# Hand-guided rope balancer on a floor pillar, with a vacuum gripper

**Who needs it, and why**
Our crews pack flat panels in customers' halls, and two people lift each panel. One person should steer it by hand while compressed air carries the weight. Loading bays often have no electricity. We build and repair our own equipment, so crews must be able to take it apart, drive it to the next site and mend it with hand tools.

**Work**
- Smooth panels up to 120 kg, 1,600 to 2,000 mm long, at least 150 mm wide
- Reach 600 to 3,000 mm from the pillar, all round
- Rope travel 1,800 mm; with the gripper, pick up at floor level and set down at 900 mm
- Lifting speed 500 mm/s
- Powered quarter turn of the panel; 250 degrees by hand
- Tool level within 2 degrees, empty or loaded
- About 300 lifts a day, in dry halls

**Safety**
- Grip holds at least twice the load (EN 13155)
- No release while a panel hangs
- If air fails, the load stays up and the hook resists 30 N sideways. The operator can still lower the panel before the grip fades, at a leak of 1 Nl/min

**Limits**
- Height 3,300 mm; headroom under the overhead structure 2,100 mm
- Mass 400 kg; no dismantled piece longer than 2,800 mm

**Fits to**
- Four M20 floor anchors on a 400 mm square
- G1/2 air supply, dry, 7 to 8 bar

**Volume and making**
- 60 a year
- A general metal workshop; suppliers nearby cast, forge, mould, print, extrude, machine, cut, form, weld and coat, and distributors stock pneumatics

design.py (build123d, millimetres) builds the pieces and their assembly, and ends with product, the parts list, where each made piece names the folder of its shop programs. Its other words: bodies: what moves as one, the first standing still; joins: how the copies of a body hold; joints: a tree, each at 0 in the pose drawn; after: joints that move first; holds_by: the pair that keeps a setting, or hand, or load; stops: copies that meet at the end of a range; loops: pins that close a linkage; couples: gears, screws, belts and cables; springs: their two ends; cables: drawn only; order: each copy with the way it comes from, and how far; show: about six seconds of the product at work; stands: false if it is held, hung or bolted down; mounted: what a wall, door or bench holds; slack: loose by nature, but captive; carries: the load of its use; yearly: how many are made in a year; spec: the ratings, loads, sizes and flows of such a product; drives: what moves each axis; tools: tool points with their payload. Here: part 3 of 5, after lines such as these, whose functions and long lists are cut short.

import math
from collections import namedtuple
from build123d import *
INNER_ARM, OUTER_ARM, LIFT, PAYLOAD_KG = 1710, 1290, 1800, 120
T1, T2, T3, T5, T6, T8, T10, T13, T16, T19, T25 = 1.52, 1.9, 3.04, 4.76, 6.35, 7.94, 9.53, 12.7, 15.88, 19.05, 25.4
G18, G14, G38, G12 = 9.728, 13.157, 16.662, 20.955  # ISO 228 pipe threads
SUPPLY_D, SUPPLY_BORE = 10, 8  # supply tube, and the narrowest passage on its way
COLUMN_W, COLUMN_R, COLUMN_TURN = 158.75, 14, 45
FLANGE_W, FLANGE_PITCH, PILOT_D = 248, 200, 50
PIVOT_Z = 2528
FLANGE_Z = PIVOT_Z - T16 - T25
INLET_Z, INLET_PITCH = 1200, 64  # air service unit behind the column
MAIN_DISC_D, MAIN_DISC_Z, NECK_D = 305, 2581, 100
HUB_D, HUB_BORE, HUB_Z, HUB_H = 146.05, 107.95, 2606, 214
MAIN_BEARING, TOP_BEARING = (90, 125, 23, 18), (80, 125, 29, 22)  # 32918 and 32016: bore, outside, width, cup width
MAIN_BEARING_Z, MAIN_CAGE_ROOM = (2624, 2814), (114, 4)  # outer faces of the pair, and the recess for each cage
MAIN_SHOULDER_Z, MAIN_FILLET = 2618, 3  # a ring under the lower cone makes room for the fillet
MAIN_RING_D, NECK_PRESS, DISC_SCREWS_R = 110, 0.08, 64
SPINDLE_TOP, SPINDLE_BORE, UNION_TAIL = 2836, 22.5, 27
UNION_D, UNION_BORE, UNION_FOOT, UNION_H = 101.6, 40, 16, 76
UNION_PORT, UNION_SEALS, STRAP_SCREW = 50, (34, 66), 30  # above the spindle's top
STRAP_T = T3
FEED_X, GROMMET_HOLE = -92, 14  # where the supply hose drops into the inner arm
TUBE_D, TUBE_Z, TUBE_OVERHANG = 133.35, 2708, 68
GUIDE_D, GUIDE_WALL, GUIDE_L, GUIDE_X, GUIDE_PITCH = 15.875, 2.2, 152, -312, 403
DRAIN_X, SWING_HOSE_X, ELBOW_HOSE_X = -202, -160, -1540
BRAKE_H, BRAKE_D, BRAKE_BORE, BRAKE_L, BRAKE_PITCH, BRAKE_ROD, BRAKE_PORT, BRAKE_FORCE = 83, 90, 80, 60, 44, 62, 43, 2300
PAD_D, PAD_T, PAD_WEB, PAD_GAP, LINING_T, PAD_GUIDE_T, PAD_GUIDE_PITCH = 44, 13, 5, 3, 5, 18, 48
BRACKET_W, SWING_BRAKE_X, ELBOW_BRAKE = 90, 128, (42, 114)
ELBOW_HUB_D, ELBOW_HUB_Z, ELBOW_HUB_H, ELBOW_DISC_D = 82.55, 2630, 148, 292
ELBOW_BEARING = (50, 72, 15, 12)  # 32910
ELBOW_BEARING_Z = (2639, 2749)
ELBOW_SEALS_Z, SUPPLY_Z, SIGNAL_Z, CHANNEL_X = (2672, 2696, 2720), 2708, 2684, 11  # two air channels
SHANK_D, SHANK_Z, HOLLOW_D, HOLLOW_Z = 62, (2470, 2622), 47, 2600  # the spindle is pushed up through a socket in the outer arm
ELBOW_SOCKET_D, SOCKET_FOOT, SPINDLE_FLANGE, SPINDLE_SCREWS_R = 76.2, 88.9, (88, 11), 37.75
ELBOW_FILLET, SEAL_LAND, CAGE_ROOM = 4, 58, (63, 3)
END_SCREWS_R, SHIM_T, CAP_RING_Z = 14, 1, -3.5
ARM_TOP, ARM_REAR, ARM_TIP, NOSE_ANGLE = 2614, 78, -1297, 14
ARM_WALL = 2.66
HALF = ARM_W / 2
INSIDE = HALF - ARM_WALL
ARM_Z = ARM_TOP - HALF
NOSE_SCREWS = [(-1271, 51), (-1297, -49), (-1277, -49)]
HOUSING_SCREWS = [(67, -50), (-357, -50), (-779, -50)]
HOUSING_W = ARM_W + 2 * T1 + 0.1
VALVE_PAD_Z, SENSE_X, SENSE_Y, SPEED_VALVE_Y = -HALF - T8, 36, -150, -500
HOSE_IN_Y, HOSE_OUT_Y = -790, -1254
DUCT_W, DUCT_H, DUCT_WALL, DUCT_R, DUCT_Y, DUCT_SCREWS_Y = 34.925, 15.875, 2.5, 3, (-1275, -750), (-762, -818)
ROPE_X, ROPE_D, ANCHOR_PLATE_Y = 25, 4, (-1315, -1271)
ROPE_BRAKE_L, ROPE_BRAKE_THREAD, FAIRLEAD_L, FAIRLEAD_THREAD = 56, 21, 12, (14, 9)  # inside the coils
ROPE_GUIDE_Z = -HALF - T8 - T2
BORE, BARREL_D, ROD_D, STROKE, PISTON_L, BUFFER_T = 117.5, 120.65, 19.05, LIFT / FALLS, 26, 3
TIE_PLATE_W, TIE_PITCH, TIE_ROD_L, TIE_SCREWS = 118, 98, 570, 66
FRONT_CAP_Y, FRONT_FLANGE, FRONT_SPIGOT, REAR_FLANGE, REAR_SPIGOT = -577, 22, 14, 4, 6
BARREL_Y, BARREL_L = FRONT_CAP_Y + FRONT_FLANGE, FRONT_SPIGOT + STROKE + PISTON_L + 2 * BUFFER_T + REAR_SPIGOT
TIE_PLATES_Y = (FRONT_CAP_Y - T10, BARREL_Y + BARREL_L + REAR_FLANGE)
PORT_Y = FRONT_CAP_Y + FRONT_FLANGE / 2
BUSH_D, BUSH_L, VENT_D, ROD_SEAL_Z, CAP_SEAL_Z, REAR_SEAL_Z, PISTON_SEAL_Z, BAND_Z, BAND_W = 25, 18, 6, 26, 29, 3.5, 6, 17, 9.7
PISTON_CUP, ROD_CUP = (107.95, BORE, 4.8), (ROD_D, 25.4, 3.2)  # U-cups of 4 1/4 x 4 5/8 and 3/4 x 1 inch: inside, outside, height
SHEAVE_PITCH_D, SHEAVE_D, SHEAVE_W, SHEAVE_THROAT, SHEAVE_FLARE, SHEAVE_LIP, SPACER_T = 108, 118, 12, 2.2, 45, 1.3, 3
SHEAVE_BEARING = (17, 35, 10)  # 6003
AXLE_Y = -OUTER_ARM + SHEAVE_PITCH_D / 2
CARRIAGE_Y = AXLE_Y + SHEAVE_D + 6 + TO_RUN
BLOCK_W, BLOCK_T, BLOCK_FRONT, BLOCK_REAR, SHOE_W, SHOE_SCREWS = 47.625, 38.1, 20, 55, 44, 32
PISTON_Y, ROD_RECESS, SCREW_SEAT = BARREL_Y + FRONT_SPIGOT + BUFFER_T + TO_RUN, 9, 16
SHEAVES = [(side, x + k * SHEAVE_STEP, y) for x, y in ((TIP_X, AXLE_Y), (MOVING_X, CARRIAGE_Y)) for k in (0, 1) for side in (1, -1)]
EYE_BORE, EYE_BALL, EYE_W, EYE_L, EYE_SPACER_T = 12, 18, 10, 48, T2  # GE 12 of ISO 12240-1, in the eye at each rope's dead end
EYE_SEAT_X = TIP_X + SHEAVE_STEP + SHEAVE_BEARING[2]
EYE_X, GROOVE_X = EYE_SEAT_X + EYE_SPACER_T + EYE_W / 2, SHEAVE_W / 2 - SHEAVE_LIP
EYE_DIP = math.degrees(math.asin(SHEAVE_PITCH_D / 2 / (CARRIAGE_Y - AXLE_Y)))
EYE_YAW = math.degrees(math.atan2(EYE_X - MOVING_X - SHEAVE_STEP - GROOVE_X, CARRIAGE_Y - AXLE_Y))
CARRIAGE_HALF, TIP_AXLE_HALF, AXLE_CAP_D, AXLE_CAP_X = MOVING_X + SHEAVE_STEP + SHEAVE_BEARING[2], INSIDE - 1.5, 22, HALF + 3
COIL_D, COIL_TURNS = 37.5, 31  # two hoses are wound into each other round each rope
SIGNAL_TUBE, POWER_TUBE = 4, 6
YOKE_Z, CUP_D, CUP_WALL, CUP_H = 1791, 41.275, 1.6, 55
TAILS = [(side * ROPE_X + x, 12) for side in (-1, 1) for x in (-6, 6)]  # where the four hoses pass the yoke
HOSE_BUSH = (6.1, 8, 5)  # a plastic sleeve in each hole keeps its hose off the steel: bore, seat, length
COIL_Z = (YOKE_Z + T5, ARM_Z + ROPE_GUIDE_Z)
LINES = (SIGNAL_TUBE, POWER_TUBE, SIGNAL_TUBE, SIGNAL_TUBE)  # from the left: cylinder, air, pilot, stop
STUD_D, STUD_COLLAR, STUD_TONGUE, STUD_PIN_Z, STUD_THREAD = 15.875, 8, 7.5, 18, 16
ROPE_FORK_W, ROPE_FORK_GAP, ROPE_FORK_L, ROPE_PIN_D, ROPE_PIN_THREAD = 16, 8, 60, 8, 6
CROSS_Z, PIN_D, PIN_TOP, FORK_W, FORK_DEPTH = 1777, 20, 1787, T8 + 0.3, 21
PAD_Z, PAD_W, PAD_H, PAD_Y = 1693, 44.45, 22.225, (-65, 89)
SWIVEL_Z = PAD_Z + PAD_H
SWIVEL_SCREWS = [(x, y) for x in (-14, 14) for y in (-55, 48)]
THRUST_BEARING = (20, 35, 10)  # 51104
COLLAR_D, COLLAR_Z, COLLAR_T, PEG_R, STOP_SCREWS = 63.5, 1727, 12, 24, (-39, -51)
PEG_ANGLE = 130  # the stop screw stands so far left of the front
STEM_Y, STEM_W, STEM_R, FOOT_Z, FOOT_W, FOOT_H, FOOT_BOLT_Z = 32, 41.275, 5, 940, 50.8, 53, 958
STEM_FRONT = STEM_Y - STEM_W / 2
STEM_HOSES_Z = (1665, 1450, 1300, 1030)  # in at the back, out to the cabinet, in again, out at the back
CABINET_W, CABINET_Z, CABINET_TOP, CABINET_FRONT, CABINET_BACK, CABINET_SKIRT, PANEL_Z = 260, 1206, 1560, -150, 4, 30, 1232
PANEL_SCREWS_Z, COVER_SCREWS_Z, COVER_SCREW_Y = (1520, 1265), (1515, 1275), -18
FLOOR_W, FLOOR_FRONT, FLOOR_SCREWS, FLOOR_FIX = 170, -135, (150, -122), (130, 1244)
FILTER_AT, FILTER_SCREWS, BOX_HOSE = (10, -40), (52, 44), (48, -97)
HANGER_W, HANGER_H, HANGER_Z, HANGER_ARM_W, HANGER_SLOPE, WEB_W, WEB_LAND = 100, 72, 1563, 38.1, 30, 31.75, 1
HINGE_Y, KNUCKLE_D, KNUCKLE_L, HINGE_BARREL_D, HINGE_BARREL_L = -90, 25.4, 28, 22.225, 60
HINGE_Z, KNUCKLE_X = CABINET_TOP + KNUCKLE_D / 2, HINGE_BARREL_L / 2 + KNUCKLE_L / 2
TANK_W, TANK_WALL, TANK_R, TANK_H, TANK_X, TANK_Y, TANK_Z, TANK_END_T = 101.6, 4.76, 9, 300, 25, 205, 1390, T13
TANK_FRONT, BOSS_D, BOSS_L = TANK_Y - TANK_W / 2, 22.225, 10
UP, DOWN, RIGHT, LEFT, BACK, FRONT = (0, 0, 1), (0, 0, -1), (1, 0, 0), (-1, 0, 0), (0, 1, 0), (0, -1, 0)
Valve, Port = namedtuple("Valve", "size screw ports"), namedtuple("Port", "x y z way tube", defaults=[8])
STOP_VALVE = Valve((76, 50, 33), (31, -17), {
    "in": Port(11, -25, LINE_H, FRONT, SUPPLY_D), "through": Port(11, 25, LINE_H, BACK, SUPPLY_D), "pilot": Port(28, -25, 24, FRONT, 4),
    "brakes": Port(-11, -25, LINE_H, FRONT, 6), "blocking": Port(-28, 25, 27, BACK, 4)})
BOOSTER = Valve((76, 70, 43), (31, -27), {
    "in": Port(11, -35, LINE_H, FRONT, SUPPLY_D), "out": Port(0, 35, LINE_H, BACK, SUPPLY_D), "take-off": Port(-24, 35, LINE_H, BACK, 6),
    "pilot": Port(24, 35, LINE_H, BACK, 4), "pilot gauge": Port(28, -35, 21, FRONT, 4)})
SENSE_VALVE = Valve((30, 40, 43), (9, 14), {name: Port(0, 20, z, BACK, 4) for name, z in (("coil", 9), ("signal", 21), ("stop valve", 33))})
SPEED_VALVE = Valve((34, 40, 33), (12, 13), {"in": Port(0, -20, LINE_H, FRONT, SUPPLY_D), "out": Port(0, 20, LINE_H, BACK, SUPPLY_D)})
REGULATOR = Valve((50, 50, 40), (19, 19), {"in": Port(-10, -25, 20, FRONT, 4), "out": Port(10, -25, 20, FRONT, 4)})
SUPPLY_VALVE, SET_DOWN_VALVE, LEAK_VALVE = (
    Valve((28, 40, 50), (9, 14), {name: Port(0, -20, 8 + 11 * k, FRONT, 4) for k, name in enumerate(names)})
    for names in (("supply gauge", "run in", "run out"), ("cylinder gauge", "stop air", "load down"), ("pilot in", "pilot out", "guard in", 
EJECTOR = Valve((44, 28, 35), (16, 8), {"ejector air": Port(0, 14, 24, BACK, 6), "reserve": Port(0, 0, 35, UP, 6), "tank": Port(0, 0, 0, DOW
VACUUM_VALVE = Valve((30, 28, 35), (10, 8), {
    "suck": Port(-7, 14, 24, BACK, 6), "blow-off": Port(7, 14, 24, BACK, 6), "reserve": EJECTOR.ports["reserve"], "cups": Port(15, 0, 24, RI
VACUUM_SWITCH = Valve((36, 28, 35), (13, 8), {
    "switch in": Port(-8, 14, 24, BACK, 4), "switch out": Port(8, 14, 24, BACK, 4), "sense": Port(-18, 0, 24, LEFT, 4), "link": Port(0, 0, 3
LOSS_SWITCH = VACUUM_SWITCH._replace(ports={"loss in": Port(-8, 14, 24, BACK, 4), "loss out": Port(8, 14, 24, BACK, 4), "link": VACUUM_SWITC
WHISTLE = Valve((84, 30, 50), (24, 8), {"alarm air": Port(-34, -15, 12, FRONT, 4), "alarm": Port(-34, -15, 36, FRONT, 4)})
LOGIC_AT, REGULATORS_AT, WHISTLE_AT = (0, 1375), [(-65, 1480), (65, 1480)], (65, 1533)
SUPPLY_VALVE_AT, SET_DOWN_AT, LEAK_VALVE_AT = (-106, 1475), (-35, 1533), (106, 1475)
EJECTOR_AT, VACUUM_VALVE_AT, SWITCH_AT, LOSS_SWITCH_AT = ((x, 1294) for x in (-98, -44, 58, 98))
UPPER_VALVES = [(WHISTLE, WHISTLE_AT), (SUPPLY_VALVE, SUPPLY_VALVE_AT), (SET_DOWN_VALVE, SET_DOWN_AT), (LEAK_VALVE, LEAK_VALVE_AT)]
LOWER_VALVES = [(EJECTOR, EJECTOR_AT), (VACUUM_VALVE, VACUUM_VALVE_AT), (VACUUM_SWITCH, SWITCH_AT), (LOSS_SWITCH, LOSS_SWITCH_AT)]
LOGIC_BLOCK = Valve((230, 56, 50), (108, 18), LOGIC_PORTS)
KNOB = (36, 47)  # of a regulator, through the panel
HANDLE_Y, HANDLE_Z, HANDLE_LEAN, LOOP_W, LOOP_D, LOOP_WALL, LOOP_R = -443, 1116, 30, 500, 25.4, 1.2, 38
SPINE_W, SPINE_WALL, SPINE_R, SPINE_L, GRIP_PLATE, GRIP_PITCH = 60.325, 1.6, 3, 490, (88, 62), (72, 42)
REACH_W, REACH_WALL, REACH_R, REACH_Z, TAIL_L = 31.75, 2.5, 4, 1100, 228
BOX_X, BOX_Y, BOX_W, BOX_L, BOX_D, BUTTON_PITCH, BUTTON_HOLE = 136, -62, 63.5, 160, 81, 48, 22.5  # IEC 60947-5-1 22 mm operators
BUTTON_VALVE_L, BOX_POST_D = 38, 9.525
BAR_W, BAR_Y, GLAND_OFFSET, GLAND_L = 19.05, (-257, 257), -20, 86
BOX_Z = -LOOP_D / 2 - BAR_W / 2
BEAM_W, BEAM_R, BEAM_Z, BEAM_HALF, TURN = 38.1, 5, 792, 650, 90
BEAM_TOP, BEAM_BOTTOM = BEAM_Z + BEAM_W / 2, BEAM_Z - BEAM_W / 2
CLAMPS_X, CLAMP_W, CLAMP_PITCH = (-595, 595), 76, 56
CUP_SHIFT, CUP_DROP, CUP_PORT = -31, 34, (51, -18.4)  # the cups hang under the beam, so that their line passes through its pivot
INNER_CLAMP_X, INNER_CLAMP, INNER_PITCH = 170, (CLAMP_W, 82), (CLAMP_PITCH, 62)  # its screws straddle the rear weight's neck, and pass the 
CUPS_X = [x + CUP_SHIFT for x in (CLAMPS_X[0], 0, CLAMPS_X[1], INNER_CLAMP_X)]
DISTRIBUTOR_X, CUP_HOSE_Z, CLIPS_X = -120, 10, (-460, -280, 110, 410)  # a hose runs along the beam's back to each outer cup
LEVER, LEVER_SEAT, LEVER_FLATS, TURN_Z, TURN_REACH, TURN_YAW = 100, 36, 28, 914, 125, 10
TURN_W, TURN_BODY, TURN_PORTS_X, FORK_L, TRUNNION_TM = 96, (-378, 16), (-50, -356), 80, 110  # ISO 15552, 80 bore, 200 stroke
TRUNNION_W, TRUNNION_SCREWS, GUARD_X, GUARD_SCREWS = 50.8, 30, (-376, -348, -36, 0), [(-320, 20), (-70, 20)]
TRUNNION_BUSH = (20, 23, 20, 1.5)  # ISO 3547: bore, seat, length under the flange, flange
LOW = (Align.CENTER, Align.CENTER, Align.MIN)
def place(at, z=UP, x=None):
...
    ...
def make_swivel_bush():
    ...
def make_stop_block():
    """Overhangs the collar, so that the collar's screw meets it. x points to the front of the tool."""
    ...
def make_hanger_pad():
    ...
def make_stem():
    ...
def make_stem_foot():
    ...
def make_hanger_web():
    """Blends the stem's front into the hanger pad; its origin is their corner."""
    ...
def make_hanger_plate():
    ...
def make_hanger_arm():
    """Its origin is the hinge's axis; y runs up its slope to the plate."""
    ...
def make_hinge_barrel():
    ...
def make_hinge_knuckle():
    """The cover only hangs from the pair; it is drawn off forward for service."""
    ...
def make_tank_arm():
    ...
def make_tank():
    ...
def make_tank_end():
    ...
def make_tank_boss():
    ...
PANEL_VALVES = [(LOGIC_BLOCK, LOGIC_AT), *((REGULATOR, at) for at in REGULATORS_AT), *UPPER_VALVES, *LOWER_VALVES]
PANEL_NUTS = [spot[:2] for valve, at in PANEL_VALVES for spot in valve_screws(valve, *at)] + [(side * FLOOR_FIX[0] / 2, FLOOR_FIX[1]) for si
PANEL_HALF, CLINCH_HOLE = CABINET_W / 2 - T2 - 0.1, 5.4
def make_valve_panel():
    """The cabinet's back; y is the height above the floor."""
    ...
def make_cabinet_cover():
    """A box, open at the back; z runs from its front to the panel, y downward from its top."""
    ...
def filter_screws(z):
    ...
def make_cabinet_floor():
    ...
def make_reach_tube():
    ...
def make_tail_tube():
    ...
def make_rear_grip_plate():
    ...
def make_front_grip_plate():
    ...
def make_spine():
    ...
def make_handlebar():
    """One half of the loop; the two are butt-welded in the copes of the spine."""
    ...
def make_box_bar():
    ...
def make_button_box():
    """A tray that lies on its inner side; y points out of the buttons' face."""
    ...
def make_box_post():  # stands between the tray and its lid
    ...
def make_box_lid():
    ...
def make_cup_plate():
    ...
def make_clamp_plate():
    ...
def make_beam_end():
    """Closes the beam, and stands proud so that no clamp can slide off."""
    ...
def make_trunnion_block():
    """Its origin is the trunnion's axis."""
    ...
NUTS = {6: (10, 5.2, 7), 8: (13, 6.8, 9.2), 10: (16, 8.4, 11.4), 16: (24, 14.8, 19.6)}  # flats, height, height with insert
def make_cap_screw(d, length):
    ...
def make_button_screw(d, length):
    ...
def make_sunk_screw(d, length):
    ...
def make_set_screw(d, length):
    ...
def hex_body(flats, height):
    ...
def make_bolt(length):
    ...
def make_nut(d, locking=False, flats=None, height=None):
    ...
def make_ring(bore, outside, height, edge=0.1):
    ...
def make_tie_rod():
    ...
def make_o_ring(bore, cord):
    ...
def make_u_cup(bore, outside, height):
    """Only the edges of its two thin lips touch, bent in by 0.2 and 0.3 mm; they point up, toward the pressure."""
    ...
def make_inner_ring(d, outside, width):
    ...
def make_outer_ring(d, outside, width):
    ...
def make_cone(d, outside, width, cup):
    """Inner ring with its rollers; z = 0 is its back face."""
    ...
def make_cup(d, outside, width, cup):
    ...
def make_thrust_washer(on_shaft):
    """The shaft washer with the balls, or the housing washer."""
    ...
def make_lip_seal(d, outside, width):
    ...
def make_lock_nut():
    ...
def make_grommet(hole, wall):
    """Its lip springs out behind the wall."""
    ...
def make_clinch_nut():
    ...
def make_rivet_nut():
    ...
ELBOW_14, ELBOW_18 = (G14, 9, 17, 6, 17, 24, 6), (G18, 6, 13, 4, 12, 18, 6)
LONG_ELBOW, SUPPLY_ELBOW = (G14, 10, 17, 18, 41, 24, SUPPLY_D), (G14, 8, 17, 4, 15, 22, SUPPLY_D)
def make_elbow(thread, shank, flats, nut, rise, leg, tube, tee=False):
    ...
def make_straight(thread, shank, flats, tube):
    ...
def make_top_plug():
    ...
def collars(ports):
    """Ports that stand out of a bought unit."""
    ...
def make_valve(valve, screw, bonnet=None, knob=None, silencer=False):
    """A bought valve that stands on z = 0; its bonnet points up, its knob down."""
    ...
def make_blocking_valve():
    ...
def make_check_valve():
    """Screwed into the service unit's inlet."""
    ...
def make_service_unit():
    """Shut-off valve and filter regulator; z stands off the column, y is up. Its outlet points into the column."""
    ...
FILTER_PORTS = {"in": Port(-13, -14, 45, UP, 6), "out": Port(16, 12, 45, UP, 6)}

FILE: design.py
def make_filter():
    with BuildPart() as p:
        with BuildSketch():
            RectangleRounded(62, 54, 4)
        extrude(amount=45)
        revolve(section((0, -60), (18, -60, 1), (18, -44), (40, -44, 3), (48, -16), (48, 0), (0, 0)), Axis.Z)
        collars(FILTER_PORTS)
        with Locations(*[(x - FILTER_AT[0], y - FILTER_AT[1], 0) for x, y, _ in filter_screws(0)]):
            Cylinder(2, 12, align=LOW, mode=Mode.SUBTRACT)
    return p.part


def make_brake_cylinder():
    """It hangs from z = 0. The springs lie over the piston, and the air enters under it."""
    pilot = -BRAKE_L - 1.5
    with BuildPart() as p:
        revolve(section((0, 0), (BRAKE_D, 0, 1), (BRAKE_D, -BRAKE_L, 1), (PAD_D, -BRAKE_L), (PAD_D, pilot), (20.1, pilot), (20.1, -48), (BRAKE_BORE, -48),
                        (BRAKE_BORE, -26), (70, -26), (70, -15), (0, -15)), Axis.Z)
        with Locations(*grid(BRAKE_PITCH, BRAKE_PITCH, -14)):
            Cylinder(3, 14, align=LOW, mode=Mode.SUBTRACT)
        with Locations(*grid(PAD_GUIDE_PITCH, PAD_GUIDE_PITCH, -BRAKE_L)):
            Cylinder(2.5, 10, align=LOW, mode=Mode.SUBTRACT)
        collars({"release": Port(0, BRAKE_D / 2, -BRAKE_PORT, BACK, 6)})
        with Locations(place((0, BRAKE_BORE / 2 - 2, -BRAKE_PORT), BACK)):
            Cylinder(2, 10, align=LOW, mode=Mode.SUBTRACT)
    return p.part


BRAKE_NOSE = BRAKE_ROD + PAD_WEB + 0.1


def make_brake_piston():
    d = BRAKE_BORE - 0.1
    with BuildPart() as p:
        revolve(section((0, -26), (d, -26), (d, -36), (20, -36), (20, -BRAKE_ROD, 0.5), (8.5, -BRAKE_ROD), (8.5, -BRAKE_NOSE), (6, -BRAKE_NOSE),
                        (6, 17 - BRAKE_NOSE), (0, 17 - BRAKE_NOSE)), Axis.Z)
    return p.part


def make_rope_eye():
    """Swaged eye terminal that swivels on its ball; the rope leaves along y."""
    with BuildPart() as p:
        Cylinder(15, 7)
        with Locations(place((0, 12, 0), BACK)):
            Cylinder(3.2, EYE_L - 12, align=LOW)
        Sphere(EYE_BALL / 2 + 0.03, mode=Mode.SUBTRACT)
    return p.part


def make_eye_ball():
    with BuildPart() as p:
        Sphere(EYE_BALL / 2)
        Box(EYE_BALL, EYE_BALL, EYE_W, mode=Mode.INTERSECT)
        Cylinder(EYE_BORE / 2, EYE_W, mode=Mode.SUBTRACT)
    return p.part


def make_rope_fork():
    """Its origin is the pin, which lies along x and is screwed into the far cheek."""
    half = ROPE_FORK_W / 2
    with BuildPart() as p:
        with BuildSketch(Plane.YZ):
            Circle(half)
            span(-half, half, 0, ROPE_FORK_W)
        extrude(amount=half, both=True)
        revolve(section((0, ROPE_FORK_W), (14, ROPE_FORK_W), (14, ROPE_FORK_L - 6), (9, ROPE_FORK_L), (0, ROPE_FORK_L)), Axis.Z)
        Box(ROPE_FORK_GAP, 2 * ROPE_FORK_W, 24, mode=Mode.SUBTRACT)
        for way, d in ((RIGHT, ROPE_PIN_D + 0.1), (LEFT, ROPE_PIN_THREAD)):
            with Locations(place((0, 0, 0), way)):
                Cylinder(d / 2, half, align=LOW, mode=Mode.SUBTRACT)
    return p.part


def make_rope_pin():
    """Its origin is the shoulder, which is tightened on the fork's far cheek."""
    tip, head = (ROPE_FORK_GAP - ROPE_FORK_W) / 2, (ROPE_FORK_GAP + ROPE_FORK_W) / 2 + 0.1
    with BuildPart() as p:
        revolve(section((0, tip), (ROPE_PIN_THREAD, tip, 0.3), (ROPE_PIN_THREAD, 0), (ROPE_PIN_D, 0), (ROPE_PIN_D, head), (11, head), (11, head + 2, 0.5),
                        (0, head + 2)), Axis.Z)
        hexagon(4, head - 1.5, head + 2, Mode.SUBTRACT)
    return p.part


def make_rope_brake():
    """The rope runs clear of its bore. One set of jaws catches a rope that runs out too fast, the other one that runs in."""
    with BuildPart() as p:
        hex_body(21, 8)
        revolve(section((0, -ROPE_BRAKE_THREAD), (12, -ROPE_BRAKE_THREAD, 0.5), (12, 0), (20, 0), (20, ROPE_BRAKE_L, 0.5), (0, ROPE_BRAKE_L)), Axis.Z)
        Cylinder(ROPE_D / 2 + 1.5, 100, mode=Mode.SUBTRACT)
        with Locations(place((0, 0, ROPE_BRAKE_L), DOWN)):
            Cylinder(FAIRLEAD_THREAD[0] / 2, FAIRLEAD_THREAD[1] + 1, align=LOW, mode=Mode.SUBTRACT)
    return p.part


def make_coil(tube):
    height = COIL_Z[1] - COIL_Z[0] - tube
    with BuildPart() as p:
        with BuildLine():
            path = Helix(height / COIL_TURNS, height, (COIL_D - tube) / 2)
        with BuildSketch(Plane(path @ 0, z_dir=path % 0)):
            Circle(tube / 2)
        sweep(is_frenet=True)
    return p.part

def make_operator(kind):
    """A 22 mm panel operator: push button, indicator, selector or lever. z = 0 is the panel's face."""
    head = {"button": [(29, 0), (29, 13, 2)], "indicator": [(26, 0), (26, 5, 1), (17, 5), (15, 13, 3)], "selector": [(30, 0), (30, 12, 2)],
            "lever": [(30, 0), (30, 14), (12, 26), (11, 46, 3)]}[kind]
    with BuildPart() as p:
        revolve(section((0, -12), (22, -12, 0.5), (22, 0), *head, (0, head[-1][1])), Axis.Z)
        if kind == "selector":
            with Locations(Pos(0, 0, 12) * Rot(0, 0, -40)):
                Box(8, 30, 11, align=LOW)
    return p.part


def make_button_valve(width):
    with BuildPart() as p:
        with BuildSketch():
            RectangleRounded(width, 30, 3)
        extrude(amount=-BUTTON_VALVE_L)
        with Locations((0, 0, -13)):
            Cylinder(11, 13, align=LOW, mode=Mode.SUBTRACT)
    return p.part


def make_legend(w, h, hole=0):
    with BuildPart() as p:
        with BuildSketch():
            RectangleRounded(w, h, 1)
            if hole:
                Circle(hole / 2, mode=Mode.SUBTRACT)
        extrude(amount=0.8)
    return p.part


def make_gland():
    with BuildPart() as p:
        hex_body(20, 6)
        revolve(section((0, -10), (16, -10, 0.5), (16, 0), (19, 0), (19, 20), (17, 22), (16, GLAND_L, 1), (0, GLAND_L)), Axis.Z)
        for z in range(28, GLAND_L - 4, 7):
            groove(12.5, z, 2.5)
        Cylinder(5.1, 200, mode=Mode.SUBTRACT)
    return p.part


def make_vent_plug():
    with BuildPart() as p:
        revolve(section((0, -6), (15.5, -6), (17.6, -T2 - 0.1), (16.6, -T2 - 0.1), (16.6, 0), (19, 0), (19, 3, 1.5), (0, 3)), Axis.Z)
    return p.part


def make_tube_plug():
    inside = REACH_W - 2 * REACH_WALL + 0.06
    with BuildPart() as p:
        with BuildSketch():
            RectangleRounded(REACH_W, REACH_W, REACH_R)
        extrude(amount=4)
        with BuildSketch():
            hollow(inside, inside, 1.5, 3)
        extrude(amount=-12)
    return p.part


def make_suction_cup():
    """It hangs by its stud, and is connected at the side of its backing plate."""
    r, z = CUP_PORT
    with BuildPart() as p:
        revolve(section((0, 6), (G14, 6, 0.5), (G14, 0), (26, 0), (26, -11), (2 * r, -11, 2), (2 * r, -26), (127, 1 - CUP_DROP), (127, -CUP_DROP), (122, -CUP_DROP),
                        (98, -28), (6, -26), (6, z + 3), (0, z + 3)), Axis.Z)
        with Locations(place((0, r, z), FRONT)):
            Cylinder(G18 / 2, 8, align=LOW, mode=Mode.SUBTRACT)
            Cylinder(2.5, r, align=LOW, mode=Mode.SUBTRACT)
    return p.part


TURN_PORTS = {name: Port(x, TURN_W / 2, 0, BACK, 6) for name, x in zip(("return", "turn"), TURN_PORTS_X)}  # the rod goes out to turn the beam
TURN_PISTON = -303  # rear face of the piston, drawn back


def make_trunnion_bush():
    """Its origin is under the flange."""
    bore, seat, length, flange = TRUNNION_BUSH
    with BuildPart() as p:
        revolve(section((bore, -length, 0.3), (seat + 0.07, -length, 0.5), (seat + 0.07, 0), (30, 0), (30, flange), (bore, flange, 0.5)), Axis.Z)
    return p.part


def make_turn_cylinder():
    """Its origin is the trunnion; the rod leaves along x."""
    rear, front = TURN_BODY
    shoulder, end = TRUNNION_TM / 2, TRUNNION_TM / 2 + 20
    with BuildPart() as p:
        with BuildSketch(Plane.YZ.offset(rear)):
            RectangleRounded(TURN_W, TURN_W, 6)
        extrude(amount=front - rear)
        revolve(section((0, -end), (19.94, -end, 1), (19.94, -shoulder), (30, -shoulder), (30, shoulder), (19.94, shoulder), (19.94, end, 1), (0, end)), Axis.Z)
        collars(TURN_PORTS)
        with Locations(Plane.YZ.offset(rear - 4)):
            Cylinder(22.5, 4, align=LOW)
            with Locations(*grid(72, 72, 4)):
                Cylinder(5, 16, align=LOW, mode=Mode.SUBTRACT)
        with Locations(Plane.YZ.offset(TURN_PISTON)):
            Cylinder(40, 2 * LEVER + 30, align=LOW, mode=Mode.SUBTRACT)
            Cylinder(12.55, front - TURN_PISTON, align=LOW, mode=Mode.SUBTRACT)
        with Locations(*[place((x, y, side * TURN_W / 2), (0, 0, -side)) for x, y in GUARD_SCREWS for side in (1, -1)]):
            Cylinder(2.5, 8, align=LOW, mode=Mode.SUBTRACT)
    return p.part


def make_turn_rod():
    """Piston and rod along z, from the trunnion."""
    shoulder = TURN_REACH - FORK_L - 11
    with BuildPart() as p:
        revolve(section((0, TURN_PISTON), (79.9, TURN_PISTON), (79.9, TURN_PISTON + 30), (25, TURN_PISTON + 30), (25, shoulder), (20, shoulder), (20, shoulder + 40, 1),
                        (0, shoulder + 40)), Axis.Z)
    return p.part


def make_fork():
    """ISO 8140 rod clevis; its origin is the pin, and the rod lies toward -x."""
    with BuildPart() as p:
        with BuildSketch(Plane.XY.offset(-20)) as jaw:
            span(-54, 25, -20, 20)
            chamfer(jaw.vertices().group_by(Axis.X)[-1], 10)
            Circle(10, mode=Mode.SUBTRACT)
        extrude(amount=40)
        Box(80, 42, 20, mode=Mode.SUBTRACT)
        with Locations(Plane.YZ.offset(-FORK_L)):
            Cylinder(17, FORK_L - 54, align=LOW)
            Cylinder(10, FORK_L - 40, align=LOW, mode=Mode.SUBTRACT)
    return p.part


# ---------------------------------------------------------------- places
ELBOW = Pos(-INNER_ARM, 0, 0)
ARM = ELBOW * Pos(0, 0, ARM_Z)
TOOL = ELBOW * Pos(0, -OUTER_ARM, 0)
COLLAR = TOOL * Pos(0, 0, COLLAR_Z) * Rot(0, 0, 90 - PEG_ANGLE)
STEM = TOOL * Pos(0, STEM_Y, 0)
PANEL = TOOL * place((0, STEM_FRONT - T3, 0), FRONT)
HANDLE = TOOL * Pos(0, HANDLE_Y, HANDLE_Z) * Rot(90 - HANDLE_LEAN, 0, 0)
FORK = STEM * Pos(-LEVER, -LEVER, TURN_Z) * Rot(0, 0, TURN_YAW)
TRUNNION = FORK * Pos(-TURN_REACH, 0, 0)
COLUMN = Rot(0, 0, COLUMN_TURN)
FACES = [Rot(0, 0, COLUMN_TURN + 90 * k) * Pos(COLUMN_W / 2, T10 / 2, 0) for k in range(4)]
SERVICE = COLUMN * place((COLUMN_W / 2, 0, INLET_Z), RIGHT)
BRAKES = [Pos(SWING_BRAKE_X, 0, MAIN_DISC_Z + T8 + BRAKE_H), ELBOW * Pos(*ELBOW_BRAKE, ARM_TOP + T6 + BRAKE_H) * Rot(0, 0, -90)]
UNION_OUT = place((-UNION_D / 2, 0, SPINDLE_TOP + UNION_PORT), LEFT, DOWN)
HUB_PORTS = [ELBOW * place((-ELBOW_HUB_D / 2, 0, z), LEFT, FRONT) for z in (SUPPLY_Z, SIGNAL_Z)]
BOOSTER_AT, STOP_VALVE_AT, TRIP_AT, SPEED_VALVE_AT = (ARM * place((x, y, VALVE_PAD_Z), DOWN) for _, x, y in PAD_VALVES)
BLOCKING_AT = ARM * place((0, PORT_Y, -BARREL_D / 2), DOWN)
ROPE_BRAKES = [ARM * place((side * ROPE_X, -OUTER_ARM, ROPE_GUIDE_Z), DOWN) for side in (1, -1)]
ROPE_EYES = [ARM * Pos(side * EYE_X, AXLE_Y, 0) * Rot(-EYE_DIP, 90, 0) * Rot(-side * EYE_YAW, 0, 0) for side in (1, -1)]
ROPE_STUDS = [TOOL * Pos(side * ROPE_X, 0, YOKE_Z + T5) for side in (1, -1)]
ROPE_FORKS = [at * Pos(0, 0, STUD_PIN_Z) for at in ROPE_STUDS]
TANK = TOOL * Pos(TANK_X, TANK_Y, TANK_Z)
TANK_ELBOW = TOOL * place((TANK_X, TANK_FRONT - BOSS_L, EJECTOR_AT[1]), FRONT, LEFT)
FILTER = TOOL * Pos(*FILTER_AT, CABINET_Z)
BOXES = [HANDLE * place((side * BOX_X, BOX_Y, BOX_Z), (side, 0, 0), (0, side, 0)) for side in (1, -1)]
BOX_MIDDLE = BOX_X + BOX_W / 2
BUTTONS = [HANDLE * Pos(side * BOX_MIDDLE, BOX_Y + k * BUTTON_PITCH, BOX_Z + BOX_D / 2) for side in (1, -1) for k in (1, 0, -1)]
GLANDS, VENTS = ([HANDLE * place((side * BOX_MIDDLE, BOX_Y + way * BOX_L / 2, BOX_Z + GLAND_OFFSET), (0, way, 0)) for side in (1, -1)] for way in (1, -1))
CUP_ELBOWS = [STEM * place((x, CUP_PORT[0], BEAM_BOTTOM - T6 + CUP_PORT[1]), BACK, RIGHT if x < DISTRIBUTOR_X else LEFT) for x in CUPS_X]
DISTRIBUTOR_AT, *CLIPS = (STEM * place((x, BEAM_W / 2, BEAM_Z), BACK) for x in (DISTRIBUTOR_X, *CLIPS_X))
MAIN_BEARINGS = [Pos(0, 0, MAIN_BEARING_Z[0]), place((0, 0, MAIN_BEARING_Z[1]), DOWN)]
ELBOW_BEARINGS = [ELBOW * Pos(0, 0, ELBOW_BEARING_Z[0]), ELBOW * place((0, 0, ELBOW_BEARING_Z[1]), DOWN)]
SPINDLE_PORTS = [ELBOW * place((side * CHANNEL_X, 0, HOLLOW_Z), DOWN) for side in (1, -1)]
COILS = [TOOL * Pos(side * ROPE_X, 0, COIL_Z[0] + tube / 2) * Rot(0, 0, turn) for tube, side, turn in zip(LINES, (-1, -1, 1, 1), (180, 0, 180, 0))]
CLAMP_SPOTS = [spot for x in CLAMPS_X for spot in grid(CLAMP_PITCH, CLAMP_PITCH, 0, x)] + grid(*INNER_PITCH, 0, INNER_CLAMP_X)


def in_line(y, x=0, z=0, way=BACK):
    """On, or beside, the lift cylinder's axis; a piece's y points down."""
    return ARM * place((x, y, z), way)


def on_axle(side, x, y):
    return ARM * place((side * x, y, 0), (side, 0, 0))


if __name__ == "__main__":
    gusset, rib, hose_guide, hub_lug, brake_pad = make_gusset(), make_rib(), make_hose_guide(), make_hub_lug(), make_brake_pad()
    tie_plate, sheave, sheave_spacer, end_washer = make_tie_plate(), make_sheave(), make_sheave_spacer(), make_end_washer()
    coil_cup, knuckle, box_bar, button_box, box_lid = make_coil_cup(), make_hinge_knuckle(), make_box_bar(), make_button_box(), make_box_lid()
    cup_plate, clamp_plate, beam_end, trunnion_block = make_cup_plate(), make_clamp_plate(), make_beam_end(), make_trunnion_block()
    nut_8, nut_10, nut_16, lock_nut_8, clinch_nut = make_nut(8), make_nut(10), make_nut(16), make_nut(8, True), make_clinch_nut()
    m4_short, m5_short, m5_long, m6_dome = make_button_screw(4, 8), make_button_screw(5, 6), make_button_screw(5, 10), make_button_screw(6, 12)
    button, wide_grommet = make_operator("button"), make_grommet(25, 3.1)

    def copies(piece, places):
        return [at * piece for at in places]

    assembly = Compound(children=[
        # Column
        Location() * make_base_plate(),  # Base plate-1
        COLUMN * make_column(),  # Column-1
        *copies(gusset, [face * place((0, 0, T19), FRONT) for face in FACES]),  # Gusset
        Pos(0, 0, FLANGE_Z) * make_top_flange(),  # Top flange-1
        *copies(rib, [face * place((0, 0, FLANGE_Z), FRONT) for face in FACES]),  # Rib
        SERVICE * make_service_unit(),  # Service unit-1
        SERVICE * place((45, 0, 27), RIGHT) * make_check_valve(),  # Check valve-1
        *copies(make_cap_screw(6, 60), [SERVICE * Pos(side * INLET_PITCH / 2, 15, 52) for side in (1, -1)]),  # Service screw
        # Swing axis
        Pos(0, 0, PIVOT_Z - T16) * make_pivot_flange(),  # Pivot flange-1
        Pos(0, 0, PIVOT_Z) * make_main_spindle(),  # Main spindle-1
        Pos(0, 0, PIVOT_Z) * make_pivot_collar(),  # Pivot collar-1
        place((0, 0, MAIN_DISC_Z + T8), DOWN) * make_main_disc(),  # Main disc-1
        Pos(0, 0, MAIN_SHOULDER_Z) * make_main_ring(),  # Main ring-1
        *copies(make_sunk_screw(6, 20), [Pos(*at, MAIN_DISC_Z + T8 + T13 - 0.03) for at in DISC_SCREWS]),  # Disc screw
        *copies(make_bolt(75), [place(at, DOWN) for at in grid(FLANGE_PITCH, FLANGE_PITCH, FLANGE_Z)]),  # Flange bolt
        *copies(make_ring(17, 30, 3), [Pos(at) for at in grid(FLANGE_PITCH, FLANGE_PITCH, PIVOT_Z)]),  # Flange washer
        *copies(nut_16, [Pos(at) for k in (0, 1) for at in grid(FLANGE_PITCH, FLANGE_PITCH, PIVOT_Z + 3 + k * NUTS[16][1])]),  # Flange nut
        MAIN_BEARINGS[0] * make_cone(*MAIN_BEARING),  # Main cone-1
        MAIN_BEARINGS[0] * make_cup(*MAIN_BEARING),  # Main cup-1
        MAIN_BEARINGS[1] * make_cone(*TOP_BEARING),  # Top cone-1
        MAIN_BEARINGS[1] * make_cup(*TOP_BEARING),  # Top cup-1
        Pos(0, 0, HUB_Z) * make_lip_seal(MAIN_RING_D, MAIN_BEARING[1], 12),  # Main seal-1
        Pos(0, 0, MAIN_BEARING_Z[1]) * make_bearing_shield(),  # Bearing shield-1
        Pos(0, 0, MAIN_BEARING_Z[1] + T3) * make_lock_nut(),  # Main lock nut-1
        Pos(0, 0, SPINDLE_TOP) * make_union_stem(),  # Union stem-1
        place((0, 0, SPINDLE_TOP - UNION_TAIL), DOWN) * make_straight(G14, 9, 17, SUPPLY_D),  # Union inlet-1
        *copies(make_o_ring(35, 3), [Pos(0, 0, SPINDLE_TOP + z) for z in UNION_SEALS]),  # Union O-ring
        Pos(0, 0, SPINDLE_TOP + UNION_FOOT) * make_union_body(),  # Union body-1
        Pos(0, 0, SPINDLE_TOP + UNION_FOOT + UNION_H + 0.3) * make_union_washer(),  # Union washer-1
        Pos(0, 0, SPINDLE_TOP + UNION_FOOT + UNION_H + 0.3 + T2) * make_top_plug(),  # Top plug-1
        UNION_OUT * make_elbow(*LONG_ELBOW),  # Union outlet-1
        place(STRAP_AT, FRONT) * make_union_strap(),  # Union strap-1
        *copies(make_button_screw(5, 12), [place(STRAP_AT, FRONT) * Pos(0, 0, STRAP_T), place((-UNION_D / 2 - STRAP_T, 0, SPINDLE_TOP + STRAP_SCREW), LEFT)]),  # Strap screw
        # Inner arm
        Pos(0, 0, HUB_Z) * make_main_hub(),  # Main hub-1
        Pos(0, 0, TUBE_Z) * make_inner_arm(),  # Inner arm-1
        ELBOW * Pos(0, 0, ELBOW_HUB_Z) * make_elbow_hub(),  # Elbow hub-1
        *copies(hose_guide, [Pos(GUIDE_X - k * GUIDE_PITCH, 0, TUBE_Z + (TUBE_D + GUIDE_D) / 2) for k in range(4)]),  # Hose guide
        *copies(hub_lug, [place((LUG_X, LUG_Y, TUBE_Z + LUG_Z), FRONT), place((LUG_X, -LUG_Y, TUBE_Z - LUG_Z), BACK)]),  # Hub lug
        Pos(-SWING_BRAKE_X, 0, 0) * BRAKES[0] * make_swing_bracket(),  # Swing bracket-1
        BRAKES[1] * Rot(0, 0, -90) * make_elbow_bracket(),  # Elbow bracket-1
        *copies(make_brake_cylinder(), BRAKES),  # Brake cylinder
        *copies(make_brake_piston(), BRAKES),  # Brake piston
        *copies(brake_pad, [at * Pos(0, 0, -BRAKE_ROD - PAD_T) for at in BRAKES]),  # Brake pad
        *copies(make_ring(14, PAD_D - 1, LINING_T), [at * Pos(0, 0, PAD_GAP - BRAKE_H) for at in BRAKES]),  # Brake lining
        *copies(make_pad_guide(), [at * Pos(0, 0, -BRAKE_L - PAD_GUIDE_T) for at in BRAKES]),  # Pad guide
        *copies(make_sunk_screw(5, 25), [at * place(spot, DOWN) for at in BRAKES for spot in grid(PAD_GUIDE_PITCH, PAD_GUIDE_PITCH, 0.05 - BRAKE_L - PAD_GUIDE_T)]),  # Pad guide screw
        *copies(make_ring(6.4, 12, 1.6), [at * Pos(0, 0, -BRAKE_NOSE - 1.6) for at in BRAKES]),  # Pad washer
        *copies(make_cap_screw(6, 16), [at * place((0, 0, -BRAKE_NOSE - 1.6), DOWN) for at in BRAKES]),  # Pad screw
        *copies(make_cap_screw(6, 20), [at * Pos(spot) for at in BRAKES for spot in grid(BRAKE_PITCH, BRAKE_PITCH, T10)]),  # Brake screw
        place((DRAIN_X, 0, TUBE_Z - TUBE_D / 2), DOWN) * make_bolt(12),  # Drain plug-1
        *copies(make_grommet(GROMMET_HOLE, 6.9), [Pos(FEED_X, 0, TUBE_Z + TUBE_D / 2), *(place((x, TUBE_D / 2, TUBE_Z), BACK) for x in (SWING_HOSE_X, ELBOW_HOSE_X))]),  # Grommet
        ELBOW * place((-TUBE_OVERHANG, 0, TUBE_Z), LEFT, UP) * make_dome(),  # Dome-1
        ELBOW * place((9 - TUBE_OVERHANG, TUBE_D / 2, TUBE_Z), BACK) * make_button_screw(5, 16),  # Dome screw-1
        # Elbow
        *copies(make_cone(*ELBOW_BEARING), ELBOW_BEARINGS),  # Elbow cone
        *copies(make_cup(*ELBOW_BEARING), ELBOW_BEARINGS),  # Elbow cup
        ELBOW * Pos(0, 0, ELBOW_HUB_Z) * make_lip_seal(SEAL_LAND, ELBOW_BEARING[1], 8),  # Elbow seal-1
        *copies(make_o_ring(49, 3), [ELBOW * Pos(0, 0, z) for z in ELBOW_SEALS_Z]),  # Elbow O-ring
        HUB_PORTS[0] * make_elbow(*SUPPLY_ELBOW),  # Supply elbow-1
        HUB_PORTS[1] * make_elbow(*ELBOW_18, tee=True),  # Brake tee-1
        ELBOW * Pos(0, 0, ELBOW_HUB_Z + ELBOW_HUB_H) * make_hub_cap(),  # Hub cap-1
        ELBOW * Pos(0, 0, ELBOW_HUB_Z + ELBOW_HUB_H + CAP_RING_Z) * make_o_ring(68, 2),  # Cap O-ring-1
        ELBOW * Pos(0, 0, SHANK_Z[0]) * make_elbow_socket(),  # Elbow socket-1
        ELBOW * Pos(0, 0, SHANK_Z[1]) * make_elbow_spindle(),  # Elbow spindle-1
        *copies(make_cap_screw(6, 20), [ELBOW * place((*at, SHANK_Z[0] - SPINDLE_FLANGE[1]), DOWN) for at in SPINDLE_SCREWS]),  # Spindle screw
        ELBOW * Pos(0, 0, SHANK_Z[1]) * make_elbow_ring(),  # Elbow ring-1
        ELBOW * Pos(0, 0, ELBOW_BEARING_Z[1] - SHIM_T) * make_ring(40, 49.9, SHIM_T),  # Elbow shim-1
        ELBOW * Pos(0, 0, ELBOW_BEARING_Z[1]) * make_end_plate(),  # End plate-1
        *copies(make_cap_screw(8, 25), [ELBOW * Pos(*at, ELBOW_BEARING_Z[1] + T10) for at in END_SCREWS]),  # End screw
        SPINDLE_PORTS[0] * make_straight(G14, 9, 17, SUPPLY_D),  # Supply fitting-1
        SPINDLE_PORTS[1] * make_straight(G18, 6, 13, 6),  # Spindle fitting-1
        ELBOW * place((0, 0, ARM_TOP + T6), DOWN) * make_elbow_disc(),  # Elbow disc-1
        # Outer arm
        ARM * place((0, 0, HALF), DOWN) * make_outer_arm(),  # Outer arm-1
        ARM * Pos(0, 0, -HALF) * make_arm_floor(),  # Arm floor-1
        ARM * Pos(0, 0, DUCT_H / 2 - INSIDE) * make_hose_duct(),  # Hose duct-1
        *copies(make_button_screw(4, 6), [ARM * place((0, y, -HALF), DOWN) for y in DUCT_SCREWS_Y]),  # Duct screw
        ARM * HOUSING_AT * make_housing_belly(),  # Housing belly-1
        *copies(make_housing_side(), [ARM * place((x, 0, 0), RIGHT) for x in (HOUSING_W / 2 - T1, -HOUSING_W / 2)]),  # Housing side
        *copies(m5_short, [ARM * place((side * HOUSING_W / 2, y, z), (side, 0, 0)) for side in (1, -1) for y, z in HOUSING_SCREWS]),  # Housing screw
        ARM * NOSE_AT * make_nose_cover(),  # Nose cover-1
        *copies(m5_short, [ARM * place((side * HOUSING_W / 2, y, z), (side, 0, 0)) for side in (1, -1) for y, z in NOSE_SCREWS]),  # Nose screw
        ARM * Pos(0, -OUTER_ARM, ROPE_GUIDE_Z) * make_rope_guide(),  # Rope guide-1
        ARM * Pos(0, 0, -HALF - T8) * make_anchor_plate(),  # Anchor plate-1
        *copies(make_rope_brake(), ROPE_BRAKES),  # Rope brake
        *copies(make_fairlead(), [at * Pos(0, 0, ROPE_BRAKE_L) for at in ROPE_BRAKES]),  # Fairlead
        *copies(make_nut(12, flats=18, height=6), [ARM * Pos(side * ROPE_X, -OUTER_ARM, ARM_WALL - HALF) for side in (1, -1)]),  # Rope brake nut
        ARM * Pos(0, 0, VALVE_PAD_Z) * make_valve_pad(),  # Valve pad-1
        BOOSTER_AT * make_valve(BOOSTER, 5, (54, 44)),  # Booster-1
        STOP_VALVE_AT * make_valve(STOP_VALVE, 5, (24, 40)),  # Stop valve-1
        TRIP_AT * make_valve(SENSE_VALVE, 5),  # Trip valve-1
        SPEED_VALVE_AT * make_valve(SPEED_VALVE, 5, (24, 24)),  # Speed valve-1
        *copies(make_cap_screw(5, 50), [TRIP_AT * Pos(at) for at in valve_screws(SENSE_VALVE, z=SENSE_VALVE.size[2])]),  # Sense valve screw
        *copies(make_cap_screw(5, 50), [BOOSTER_AT * Pos(at) for at in valve_screws(BOOSTER, z=BOOSTER.size[2])]),  # Booster screw
        *copies(make_cap_screw(5, 40), [at * Pos(spot) for valve, at in ((STOP_VALVE, STOP_VALVE_AT), (SPEED_VALVE, SPEED_VALVE_AT))
                                        for spot in valve_screws(valve, z=valve.size[2])]),  # Stop valve screw
        BLOCKING_AT * make_blocking_valve(),  # Blocking valve-1
        *copies(wide_grommet, [ARM * place((0, y, -HALF), DOWN) for y in (HOSE_IN_Y, HOSE_OUT_Y)]),  # Wide grommet
        # Lift cylinder
        ARM * place((0, ARM_REAR, 0), BACK) * make_rear_plate(),  # Rear plate-1
        *copies(make_tie_rod(), [in_line((sum(TIE_PLATES_Y) + T10 + TIE_ROD_L) / 2, x, z) for x, z, _ in grid(TIE_PITCH, TIE_PITCH)]),  # Tie rod
        *copies(tie_plate, [in_line(y) for y in TIE_PLATES_Y]),  # Tie plate
        *copies(nut_8, [in_line(y, x, z, way) for y, way in ((TIE_PLATES_Y[0], FRONT), (TIE_PLATES_Y[1] + T10, BACK)) for x, z, _ in grid(TIE_PITCH, TIE_PITCH)]),  # Tie nut
        *copies(m5_long, [ARM * place(at, DOWN) for at in TIE_SCREW_SPOTS]),  # Tie screw
        in_line(BARREL_Y) * make_barrel(),  # Barrel-1
        in_line(FRONT_CAP_Y) * make_front_cap(),  # Front cap-1
        in_line(FRONT_CAP_Y) * make_rod_bush(),  # Rod bush-1
        in_line(FRONT_CAP_Y + ROD_SEAL_Z - ROD_CUP[2] / 2) * make_u_cup(*ROD_CUP),  # Rod seal-1
        in_line(PISTON_Y + ROD_RECESS / 2) * make_o_ring(18.2, 2.5),  # Piston O-ring-1
        in_line(FRONT_CAP_Y + CAP_SEAL_Z) * make_o_ring(112, 3),  # Cap seal-1
        in_line(BARREL_Y + BARREL_L - REAR_SPIGOT) * make_rear_cap(),  # Rear cap-1
        in_line(BARREL_Y + BARREL_L - REAR_SPIGOT + REAR_SEAL_Z) * make_o_ring(114, 2),  # Rear seal-1
        in_line(PISTON_Y) * make_piston(),  # Piston-1

        in_line(PISTON_Y + PISTON_SEAL_Z + PISTON_CUP[2] / 2, way=FRONT) * make_u_cup(*PISTON_CUP),  # Piston seal-1
        in_line(PISTON_Y + BAND_Z - BAND_W / 2) * make_ring(BORE - 3.1, BORE - 0.1, BAND_W),  # Guide band-1
        in_line(CARRIAGE_Y + BLOCK_REAR) * make_piston_rod(),  # Piston rod-1
        *copies(make_buffer(), [in_line(PISTON_Y - BUFFER_T), in_line(PISTON_Y + PISTON_L)]),  # Buffer
        in_line(PISTON_Y + SCREW_SEAT) * make_cap_screw(12, 30),  # Piston screw-1
        # Carriage and reeving
        in_line(CARRIAGE_Y) * make_carriage_block(),  # Carriage block-1
        in_line(CARRIAGE_Y + BLOCK_REAR - BLOCK_FRONT, way=FRONT) * make_cap_screw(12, 40),  # Carriage screw-1
        in_line(CARRIAGE_Y + BLOCK_REAR) * make_guide_shoe(),  # Guide shoe-1
        *copies(make_cap_screw(5, 20), [in_line(CARRIAGE_Y + BLOCK_REAR + T10, side * SHOE_SCREWS / 2) for side in (1, -1)]),  # Shoe screw
        *copies(make_guide_bar(), [in_line(AXLE_Y + BLOCK_T / 2, *at) for at in BAR_SPOTS]),  # Guide bar
        *copies(make_sunk_screw(8, 25), [in_line(FRONT_CAP_Y - 0.04, *at) for at in BAR_SPOTS]),  # Bar screw
        in_line(AXLE_Y) * make_head_block(),  # Head block-1
        *copies(make_cap_screw(8, 55), [in_line(AXLE_Y - BLOCK_T / 2, *at, FRONT) for at in BAR_SPOTS]),  # Head screw
        on_axle(1, 0, AXLE_Y) * make_tip_axle(),  # Tip axle-1
        on_axle(1, 0, CARRIAGE_Y) * make_carriage_axle(),  # Carriage axle-1
        *copies(sheave, [on_axle(side, x - SHEAVE_LIP, y) for side, x, y in SHEAVES]),  # Sheave
        *copies(make_inner_ring(*SHEAVE_BEARING), [on_axle(*at) for at in SHEAVES]),  # Sheave inner ring
        *copies(make_outer_ring(*SHEAVE_BEARING), [on_axle(*at) for at in SHEAVES]),  # Sheave outer ring
        *copies(sheave_spacer, [on_axle(side, x - SPACER_T, y) for side, x, y in SHEAVES]),  # Sheave spacer
        *copies(make_eye_spacer(), [on_axle(side, EYE_SEAT_X, AXLE_Y) for side in (1, -1)]),  # Eye spacer
        *copies(make_eye_ball(), [on_axle(side, EYE_X, AXLE_Y) for side in (1, -1)]),  # Eye ball
        *copies(make_rope_eye(), ROPE_EYES),  # Rope eye
        *copies(make_axle_cap(), [on_axle(side, EYE_X + EYE_W / 2, AXLE_Y) for side in (1, -1)]),  # Axle cap
        *copies(make_button_screw(6, 16), [on_axle(side, AXLE_CAP_X, AXLE_Y) for side in (1, -1)]),  # Axle cap screw
        *copies(end_washer, [on_axle(side, CARRIAGE_HALF, CARRIAGE_Y) for side in (1, -1)]),  # End washer
        *copies(m6_dome, [on_axle(side, CARRIAGE_HALF + T1, CARRIAGE_Y) for side in (1, -1)]),  # Axle screw
        # Yoke and swivel
        *copies(make_coil(SIGNAL_TUBE), [COILS[0], *COILS[2:]]),  # Coiled hose
        COILS[1] * make_coil(POWER_TUBE),  # Power coil-1
        TOOL * Pos(0, 0, YOKE_Z) * make_yoke_plate(),  # Yoke plate-1
        *copies(coil_cup, [TOOL * Pos(side * ROPE_X, 0, YOKE_Z + T5) for side in (1, -1)]),  # Coil cup
        TOOL * place((0, T8 / 2, CROSS_Z), FRONT) * make_yoke_lug(),  # Yoke lug-1
        *copies(make_ring(HOSE_BUSH[0], HOSE_BUSH[1] + 0.08, HOSE_BUSH[2], 0.4), [TOOL * place((*at, YOKE_Z + T5), DOWN) for at in TAILS]),  # Hose bush
        *copies(make_rope_stud(), ROPE_STUDS),  # Rope stud
        *copies(lock_nut_8, [at * place((0, 0, -T5), DOWN) for at in ROPE_STUDS]),  # Rope lock nut
        *copies(make_rope_fork(), ROPE_FORKS),  # Rope fork
        *copies(make_rope_pin(), [at * place((-ROPE_FORK_GAP / 2, 0, 0), RIGHT) for at in ROPE_FORKS]),  # Rope pin
        TOOL * Pos(0, 0, SWIVEL_Z - THRUST_BEARING[2]) * make_swivel_pin(),  # Swivel pin-1
        TOOL * place((0, -PIN_D / 2, CROSS_Z), FRONT) * make_cap_screw(8, 30),  # Cross screw-1
        TOOL * place((0, PIN_D / 2, CROSS_Z), BACK) * lock_nut_8,  # Cross nut-1
        COLLAR * make_stop_collar(),  # Stop collar-1
        COLLAR * place((0, PIN_D / 2 + 20 - 0.02, COLLAR_T / 2), BACK) * make_set_screw(6, 20),  # Collar screw-1
        COLLAR * Pos(-PEG_R, 0, COLLAR_T) * make_cap_screw(8, 10),  # Stop screw-1
        TOOL * Pos(0, 0, SWIVEL_Z - THRUST_BEARING[2]) * make_thrust_washer(True),  # Thrust shaft ring-1
        TOOL * Pos(0, 0, SWIVEL_Z - THRUST_BEARING[2]) * make_thrust_washer(False),  # Thrust housing ring-1
        TOOL * Pos(0, 0, SWIVEL_Z) * make_swivel_plate(),  # Swivel plate-1
        TOOL * Pos(0, 0, SWIVEL_Z) * make_swivel_bush(),  # Swivel bush-1
        *copies(make_cap_screw(6, 20), [TOOL * Pos(x, y, SWIVEL_Z + T10) for x, y in SWIVEL_SCREWS]),  # Swivel screw
        TOOL * place((T13 / 2, 0, SWIVEL_Z + T10), LEFT, FRONT) * make_stop_block(),  # Stop block-1
        *copies(make_sunk_screw(4, 16), [TOOL * place((0, y, SWIVEL_Z + 0.22), DOWN) for y in STOP_SCREWS]),  # Block screw
        # Stem and cabinet
        TOOL * Pos(0, 0, PAD_Z) * make_hanger_pad(),  # Hanger pad-1
        STEM * make_stem(),  # Stem-1
        TOOL * Pos(0, STEM_FRONT, PAD_Z) * make_hanger_web(),  # Hanger web-1
        STEM * Pos(0, 0, FOOT_Z) * make_stem_foot(),  # Stem foot-1
        TOOL * place((0, STEM_FRONT, HANGER_Z), FRONT) * make_hanger_plate(),  # Hanger plate-1
        TOOL * Pos(0, HINGE_Y, HINGE_Z) * Rot(HANGER_SLOPE, 0, 0) * make_hanger_arm(),  # Hanger arm-1
        TOOL * place((-HINGE_BARREL_L / 2, HINGE_Y, HINGE_Z), RIGHT) * make_hinge_barrel(),  # Hinge barrel-1
        *copies(knuckle, [TOOL * place((side * KNUCKLE_X - KNUCKLE_L / 2, HINGE_Y, HINGE_Z), RIGHT) for side in (1, -1)]),  # Hinge knuckle
        *copies(m5_long, [TOOL * place((side * KNUCKLE_X, HINGE_Y, CABINET_TOP - T2), DOWN) for side in (1, -1)]),  # Knuckle screw
        TOOL * place((-KNUCKLE_X - KNUCKLE_L / 2, HINGE_Y, HINGE_Z), LEFT) * make_cap_screw(8, 130),  # Hinge screw-1
        TOOL * place((KNUCKLE_X + KNUCKLE_L / 2, HINGE_Y, HINGE_Z), RIGHT) * lock_nut_8,  # Hinge nut-1
        PANEL * Pos(0, 0, -T3) * make_valve_panel(),  # Valve panel-1
        *copies(clinch_nut, [PANEL * place((*at, -T3), DOWN) for at in PANEL_NUTS]),  # Clinch nut
        *copies(clinch_nut, [TOOL * place((PANEL_HALF - T3, COVER_SCREW_Y, z), LEFT) for z in COVER_SCREWS_Z]),  # Clinch nut
        *copies(clinch_nut, [TOOL * Pos(side * FLOOR_SCREWS[0] / 2, FLOOR_SCREWS[1], CABINET_Z + T2) for side in (1, -1)]),  # Clinch nut
        *copies(make_rivet_nut(), [PANEL * Pos(0, z, -T3) for z in PANEL_SCREWS_Z]),  # Rivet nut
        *copies(make_button_screw(6, 16), [PANEL * Pos(0, z, 0) for z in PANEL_SCREWS_Z]),  # Panel screw
        PANEL * Pos(*LOGIC_AT, 0) * make_valve(LOGIC_BLOCK, 4),  # Logic block-1
        *copies(make_cap_screw(4, 55), [PANEL * Pos(spot) for valve, at in (PANEL_VALVES[0], *UPPER_VALVES) for spot in valve_screws(valve, *at, valve.size[2])]),  # Logic screw
        *copies(make_valve(REGULATOR, 4, knob=KNOB), [PANEL * Pos(*at, 0) for at in REGULATORS_AT]),  # Regulator
        *copies(make_cap_screw(4, 45), [PANEL * Pos(spot) for at in REGULATORS_AT for spot in valve_screws(REGULATOR, *at, REGULATOR.size[2])]),  # Regulator screw
        PANEL * Pos(*EJECTOR_AT, 0) * make_valve(EJECTOR, 4, silencer=True),  # Ejector-1
        PANEL * Pos(*VACUUM_VALVE_AT, 0) * make_valve(VACUUM_VALVE, 4),  # Vacuum valve-1
        PANEL * Pos(*SWITCH_AT, 0) * make_valve(VACUUM_SWITCH, 4),  # Vacuum switch-1
        PANEL * Pos(*LOSS_SWITCH_AT, 0) * make_valve(LOSS_SWITCH, 4),  # Loss switch-1
        PANEL * Pos(*WHISTLE_AT, 0) * make_valve(WHISTLE, 4),  # Whistle-1
        PANEL * Pos(*SUPPLY_VALVE_AT, 0) * make_valve(SUPPLY_VALVE, 4),  # Supply valve-1
        PANEL * Pos(*SET_DOWN_AT, 0) * make_valve(SET_DOWN_VALVE, 4),  # Set-down valve-1
        PANEL * Pos(*LEAK_VALVE_AT, 0) * make_valve(LEAK_VALVE, 4),  # Leak valve-1
        *copies(make_cap_screw(4, 40), [PANEL * Pos(spot) for valve, at in LOWER_VALVES for spot in valve_screws(valve, *at, valve.size[2])]),  # Ejector screw
        TOOL * Pos(0, 0, CABINET_Z - T2) * make_cabinet_floor(),  # Cabinet floor-1
        *copies(m4_short, [PANEL * Pos(side * FLOOR_FIX[0] / 2, FLOOR_FIX[1], T2) for side in (1, -1)]),  # Floor screw
        *copies(make_grommet(16, 2), [TOOL * place((side * BOX_HOSE[0], BOX_HOSE[1], CABINET_Z - T2), DOWN) for side in (1, -1)]),  # Floor grommet
        *copies(make_grommet(25, 6.1), [PANEL * Pos(0, z, 0) for z in STEM_HOSES_Z[1:3]]),  # Panel grommet
        *copies(wide_grommet, [STEM * place((0, STEM_W / 2, z), BACK) for z in STEM_HOSES_Z[::3]]),  # Wide grommet
        FILTER * make_filter(),  # Filter-1
        *copies(make_button_screw(4, 10), [TOOL * place(at, DOWN) for at in filter_screws(CABINET_Z - T2)]),  # Filter screw
        TOOL * place((0, CABINET_FRONT, CABINET_TOP), BACK) * make_cabinet_cover(),  # Cabinet cover-1
        *copies(m4_short, [TOOL * place((CABINET_W / 2, COVER_SCREW_Y, z), RIGHT) for z in COVER_SCREWS_Z]),  # Cover screw
        *copies(m4_short, [TOOL * place((side * FLOOR_SCREWS[0] / 2, FLOOR_SCREWS[1], CABINET_Z - T2), DOWN) for side in (1, -1)]),  # Cover screw
        STEM * place((0, STEM_W / 2, TANK_Z), BACK) * make_tank_arm(),  # Tank arm-1
        TANK * make_tank(),  # Tank-1
        *copies(make_tank_end(), [TANK * Pos(0, 0, z) for z in (TANK_H / 2, -TANK_H / 2 - TANK_END_T)]),  # Tank end
        TANK_ELBOW * Pos(0, 0, -BOSS_L) * make_tank_boss(),  # Tank boss-1
        TANK_ELBOW * make_elbow(*ELBOW_14),  # Tank elbow-1
        # Handlebar
        TOOL * Pos(0, 0, REACH_Z) * make_reach_tube(),  # Reach tube-1
        STEM * place((0, STEM_W / 2, REACH_Z), BACK) * make_tail_tube(),  # Tail tube-1
        STEM * place((0, STEM_W / 2 + TAIL_L, REACH_Z), BACK) * make_tube_plug(),  # Tube plug-1
        HANDLE * Pos(0, 0, -LOOP_D / 2 - T6) * make_rear_grip_plate(),  # Rear grip plate-1
        HANDLE * Pos(0, 0, LOOP_D / 2) * make_front_grip_plate(),  # Front grip plate-1
        *copies(make_cap_screw(6, 40), [HANDLE * Pos(at) for at in grid(*GRIP_PITCH, LOOP_D / 2 + T6)]),  # Grip screw
        HANDLE * make_spine(),  # Spine-1
        *copies(make_handlebar(), [HANDLE, HANDLE * Rot(0, 0, 180)]),  # Handlebar
        *copies(box_bar, [HANDLE * Pos(side * (BOX_X + BOX_W + T6 / 2), 0, BOX_Z) for side in (1, -1)]),  # Box bar
        *copies(button_box, BOXES),  # Button box
        *copies(box_lid, [at * Pos(0, 0, BOX_W - T2) for at in BOXES]),  # Box lid
        *copies(make_box_post(), [at * Pos(side * BUTTON_PITCH / 2, 0, T2) for at in BOXES for side in (1, -1)]),  # Box post
        *copies(make_cap_screw(4, 16), [at * Pos(side * BUTTON_PITCH / 2, 0, BOX_W + T6) for at in BOXES for side in (1, -1)]),  # Box screw
        BUTTONS[0] * make_operator("lever"),  # Lift lever-1
        BUTTONS[1] * button,  # Grip button-1
        BUTTONS[2] * button,  # Release button-1
        BUTTONS[3] * button,  # Stop button-1
